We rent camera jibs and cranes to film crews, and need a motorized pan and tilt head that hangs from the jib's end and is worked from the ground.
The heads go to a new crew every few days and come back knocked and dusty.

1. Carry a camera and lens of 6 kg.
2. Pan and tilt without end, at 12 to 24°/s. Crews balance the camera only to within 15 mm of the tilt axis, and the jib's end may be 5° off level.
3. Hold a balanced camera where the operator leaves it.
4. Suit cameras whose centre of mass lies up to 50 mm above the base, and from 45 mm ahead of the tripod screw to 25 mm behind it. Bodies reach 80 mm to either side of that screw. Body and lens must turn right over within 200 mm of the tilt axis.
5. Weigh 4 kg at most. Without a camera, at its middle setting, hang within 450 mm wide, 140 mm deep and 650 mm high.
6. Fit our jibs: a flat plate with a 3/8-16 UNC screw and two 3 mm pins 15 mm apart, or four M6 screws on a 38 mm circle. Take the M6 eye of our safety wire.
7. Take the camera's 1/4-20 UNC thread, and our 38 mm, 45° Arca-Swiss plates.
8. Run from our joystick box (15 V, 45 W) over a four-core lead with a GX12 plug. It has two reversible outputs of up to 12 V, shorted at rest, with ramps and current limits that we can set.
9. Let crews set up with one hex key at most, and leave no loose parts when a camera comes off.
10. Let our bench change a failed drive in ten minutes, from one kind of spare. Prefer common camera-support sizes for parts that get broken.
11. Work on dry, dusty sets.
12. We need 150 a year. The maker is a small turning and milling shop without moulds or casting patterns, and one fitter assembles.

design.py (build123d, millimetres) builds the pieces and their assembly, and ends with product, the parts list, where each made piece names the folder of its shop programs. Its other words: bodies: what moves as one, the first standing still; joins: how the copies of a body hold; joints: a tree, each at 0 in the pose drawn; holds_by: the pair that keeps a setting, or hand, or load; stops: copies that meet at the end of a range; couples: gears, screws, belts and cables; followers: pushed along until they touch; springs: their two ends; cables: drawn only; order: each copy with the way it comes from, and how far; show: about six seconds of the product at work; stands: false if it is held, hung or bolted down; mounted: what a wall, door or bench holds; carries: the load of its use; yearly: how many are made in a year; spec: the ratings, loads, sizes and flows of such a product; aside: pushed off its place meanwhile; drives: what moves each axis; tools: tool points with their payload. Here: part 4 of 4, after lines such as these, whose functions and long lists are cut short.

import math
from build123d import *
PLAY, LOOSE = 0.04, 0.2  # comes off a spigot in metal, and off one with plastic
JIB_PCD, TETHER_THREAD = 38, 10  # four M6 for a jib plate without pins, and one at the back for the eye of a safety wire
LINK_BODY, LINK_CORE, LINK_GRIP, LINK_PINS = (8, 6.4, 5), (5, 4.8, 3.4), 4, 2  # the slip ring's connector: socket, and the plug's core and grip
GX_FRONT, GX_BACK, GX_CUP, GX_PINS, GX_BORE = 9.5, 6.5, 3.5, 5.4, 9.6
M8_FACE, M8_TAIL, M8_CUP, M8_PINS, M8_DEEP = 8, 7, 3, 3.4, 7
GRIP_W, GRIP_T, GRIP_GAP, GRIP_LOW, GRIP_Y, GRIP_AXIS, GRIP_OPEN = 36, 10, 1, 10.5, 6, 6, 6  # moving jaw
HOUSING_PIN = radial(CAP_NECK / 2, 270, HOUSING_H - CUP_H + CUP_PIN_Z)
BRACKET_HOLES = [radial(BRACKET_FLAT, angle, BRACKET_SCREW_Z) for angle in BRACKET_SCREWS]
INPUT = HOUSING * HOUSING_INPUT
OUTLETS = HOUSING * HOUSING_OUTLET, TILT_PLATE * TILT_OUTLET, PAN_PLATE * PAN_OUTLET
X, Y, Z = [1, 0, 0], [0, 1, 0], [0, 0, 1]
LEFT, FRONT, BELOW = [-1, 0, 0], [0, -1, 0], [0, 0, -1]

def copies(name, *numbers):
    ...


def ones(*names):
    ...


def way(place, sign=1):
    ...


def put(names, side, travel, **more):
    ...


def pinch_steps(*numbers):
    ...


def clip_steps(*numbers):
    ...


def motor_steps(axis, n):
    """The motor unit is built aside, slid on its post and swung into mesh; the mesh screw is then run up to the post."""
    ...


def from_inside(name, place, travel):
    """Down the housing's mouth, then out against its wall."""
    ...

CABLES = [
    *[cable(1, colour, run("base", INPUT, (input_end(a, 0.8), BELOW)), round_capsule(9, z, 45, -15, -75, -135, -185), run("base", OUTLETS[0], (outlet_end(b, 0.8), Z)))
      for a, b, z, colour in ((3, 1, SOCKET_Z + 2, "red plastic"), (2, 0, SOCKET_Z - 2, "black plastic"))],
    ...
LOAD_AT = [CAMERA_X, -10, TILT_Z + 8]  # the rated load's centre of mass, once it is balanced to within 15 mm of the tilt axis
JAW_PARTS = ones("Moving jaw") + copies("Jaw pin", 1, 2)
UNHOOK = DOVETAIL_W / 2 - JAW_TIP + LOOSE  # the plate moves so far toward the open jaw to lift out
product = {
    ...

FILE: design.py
    "tools": [{"on": "Camera plate-1", "at": LOAD_AT, "payload_kg": 6}],
    "carries": [{"on": ["Camera plate-1"], "newtons": 60}],
    "cables": CABLES,
    # The housing's two sockets come soldered to their links and service loop, and the coiled lead to its plug and socket.
    # The slip ring's pigtail goes down through the tightened bolt, and only its two cores are soldered on the head, in the open on the pan plate's ear.
    "order": [
        {"put": ["Pan housing-1"]},
        put(ones("Pan bearing outer", "Pan bearing inner"), Z, 110), put("Pan shaft-1", BELOW, 85), put("Pan spacer-1", Z, 100),
        put(["Pan bearing outer-2", "Pan bearing inner-2"], Z, 60), put("Pan circlip-1", Z, 50), put("Pan locknut-1", Z, 50),
        from_inside("Input socket-1", INPUT, GX_FRONT + 0.5), put("Input nut-1", way(INPUT), 12),
        from_inside("Motor socket-1", OUTLETS[0], M8_FACE + 0.5), put("Socket nut-1", way(OUTLETS[0]), 12),
        put("Drive bush-1", Z, 45), put("Cup pin-1", way(HOUSING_PIN), 10),
        put("Pan bracket-1", BELOW, 20), *[put(f"Bracket screw-{n}", way(place), 15) for n, place in enumerate(BRACKET_HOLES, 1)],
        put("Pan post-1", Z, 15), put("Post screw-1", BELOW, 20),
        {"group": "pan wheel", "steps": [{"put": ["Wheel-1"]}, put("Wheel pin-1", BELOW, 12)]},
        {"group": "pan plate", "steps": [
            {"put": ["Pan plate-1"]}, put("Motor socket-3", Z, 15), put("Socket nut-3", BELOW, 12),
            put(copies("Rod clamp", 1, 2), BELOW, 10), put(copies("Plate screw", 1, 2, 3, 4), Z, 20), put("@pan wheel", Z, 15)]},
        put("@pan plate", BELOW, 15), put(copies("Pan screw", 1, 2, 3), BELOW, 25), put("Bolt washer-1", BELOW, 30), put("Hollow bolt-1", BELOW, 30),
        {"group": "slip ring", "steps": [
            {"put": ["Slip ring cup-1"]}, put(ones("Slip ring stator", "Slip ring rotor"), Z, 45), put("Ring socket-1", Z, 20), put(copies("Slip ring screw", 1, 2, 3, 4), Z, 20)]},
        put("@slip ring", Z, 45), {"put": ["Ring plug-1"], "path": [[-LINK_CORE[0] - LOOSE, 0, 0], [0, 0, 20]]},
        put("Pan cap-1", Z, 20), put("Cap lock screw-1", Y, 12), *clip_steps(1),
        {"group": "frame", "steps": [
            {"put": ["Corner bracket-1"]},
            put(copies("Upright rod", 1, 2), BELOW, 50), put(copies("Rod plug", 5, 7), Z, 15), put(copies("Rod plug", 6, 8), BELOW, 15),
            put(copies("Level rod", 1, 2), LEFT, 50), put(copies("Rod plug", 1, 3), X, 15), put(copies("Rod plug", 2, 4), LEFT, 15),
            put(copies("Rod stop washer", 1, 3), X, 15), put(copies("Rod stop washer", 5, 7), Z, 15),
            put(copies("Rod stop screw", 1, 3), X, 20), put(copies("Rod stop screw", 5, 7), Z, 20), *pinch_steps(9, 10, 11, 12)]},
        put("@frame", X, 185), put(copies("Rod stop washer", 2, 4), LEFT, 15), put(copies("Rod stop screw", 2, 4), LEFT, 20), *pinch_steps(1, 2, 3, 4),
        {"group": "tilt unit", "steps": [
            {"put": ["Tilt plate-1"]}, put("Tilt post-1", X, 15), put("Post screw-2", LEFT, 20), put("Motor socket-2", LEFT, 20), put("Socket nut-2", X, 15), *clip_steps(4),
            put("Tilt hub-1", X, 45), put(copies("Hub screw", 1, 2, 3, 4), X, 15),
            put(ones("Tilt bearing outer", "Tilt bearing inner"), X, 45), put("Tilt spacer-1", X, 40), put(["Tilt bearing outer-2", "Tilt bearing inner-2"], X, 20),
            put("Tilt circlip-1", X, 10), put("Tilt shaft-1", X, 60), put("Arm ring-1", LEFT, 15), put("Tilt arm-1", LEFT, 15), put("Arm washer-1", LEFT, 10), put("Arm screw-1", LEFT, 25),
            put("Counterweight-1", LEFT, 15), put(copies("Weight screw", 1, 2), LEFT, 25),
            put("Rod clamp-3", BELOW, 30), put("Rod clamp-4", Z, 30), put(copies("Plate screw", 5, 6, 7, 8), X, 20),
            put("Wheel-2", X, 15), put(copies("Wheel screw", 1, 2, 3), X, 15)]},
        put("@tilt unit", BELOW, 190), put(copies("Rod stop washer", 6, 8), BELOW, 15), put(copies("Rod stop screw", 6, 8), BELOW, 20), *pinch_steps(5, 6, 7, 8), *clip_steps(2, 3), put("Motor plug-3", BELOW, 12),
        {"group": "slider", "steps": [{"put": ["Slider-1"]}, put("Platform bracket-1", LEFT, 10), put(copies("Slider screw", 1, 2, 3, 4), X, 20)]},
        put("@slider", LEFT, 15), put("Slider nut-1", X, 15), put("Gib screw-1", X, 20), put("Knob washer-1", LEFT, 10), put(ones("Knob", "Knob stud"), LEFT, 35),
        {"group": "moving jaw", "steps": [{"put": ["Moving jaw-1"]}, put(copies("Jaw pin", 1, 2), X, 15)]},
        {"group": "platform", "steps": [
            {"put": ["Release base-1"]}, put("Level-1", Z, 12), put("Fixed jaw-1", Z, 10), put(copies("Jaw screw", 1, 2), Z, 12),
            put(copies("Jaw spring", 1, 2), LEFT, 15), put("@moving jaw", LEFT, 20),
            put("Platform-1", BELOW, 10), put("Guide pin-1", BELOW, 12),
            put(copies("Platform washer", 2, 3), BELOW, 10), put(copies("Base screw", 1, 2), BELOW, 25)]},
        put("@platform", Z, 15), put("Platform washer-1", BELOW, 30), put(["Lever stud-3", "Lever handle-3"], BELOW, 40),
        *motor_steps("Pan", 1), *motor_steps("Tilt", 2),
        {"group": "camera", "steps": [
            {"put": ["Camera plate-1"]}, put(copies("Stop screw", 1, 2), BELOW, 10), put("Camera pad-1", Z, 10),
            put(ones("Camera body", "Tripod socket", "Camera lens", "Lens glass"), Z, 10), put("Camera screw-1", BELOW, 20)]},
        # In use the camera goes in and out the same way, with the thumb nut backed off to its stop.
        {"put": ["@camera"], "path": [[-UNHOOK, 0, 0], [0, 0, 10], [0, 200, 0]], "aside": {name: [-GRIP_OPEN, 0, 0] for name in JAW_PARTS}},
        {"group": "thumb nut", "steps": [{"put": ["Thumb nut-1"]}, put("Jaw stud-1", LEFT, 50)]}, put("@thumb nut", LEFT, 30),
    ],
    "show": [
        {"move": {"pan": 45, "tilt": -40}, "seconds": 1.9, "steady": True}, {"move": {"pan": 130, "tilt": 40}, "seconds": 3.6, "steady": True},
        {"move": {"pan": 185, "tilt": 0}, "seconds": 2.3, "steady": True},
    ],
    "stands": False,
    "mounted": ["Pan cap-1"],
    "spec": {"grams": 3900, "size": [407, 123, 570], "volts": 15, "watts": 45, "mates": [["Pan cap-1", "3/8-16"], ["Pan cap-1", f"PCD {JIB_PCD}"], ["Camera screw-1", "1/4-20"]]},
}
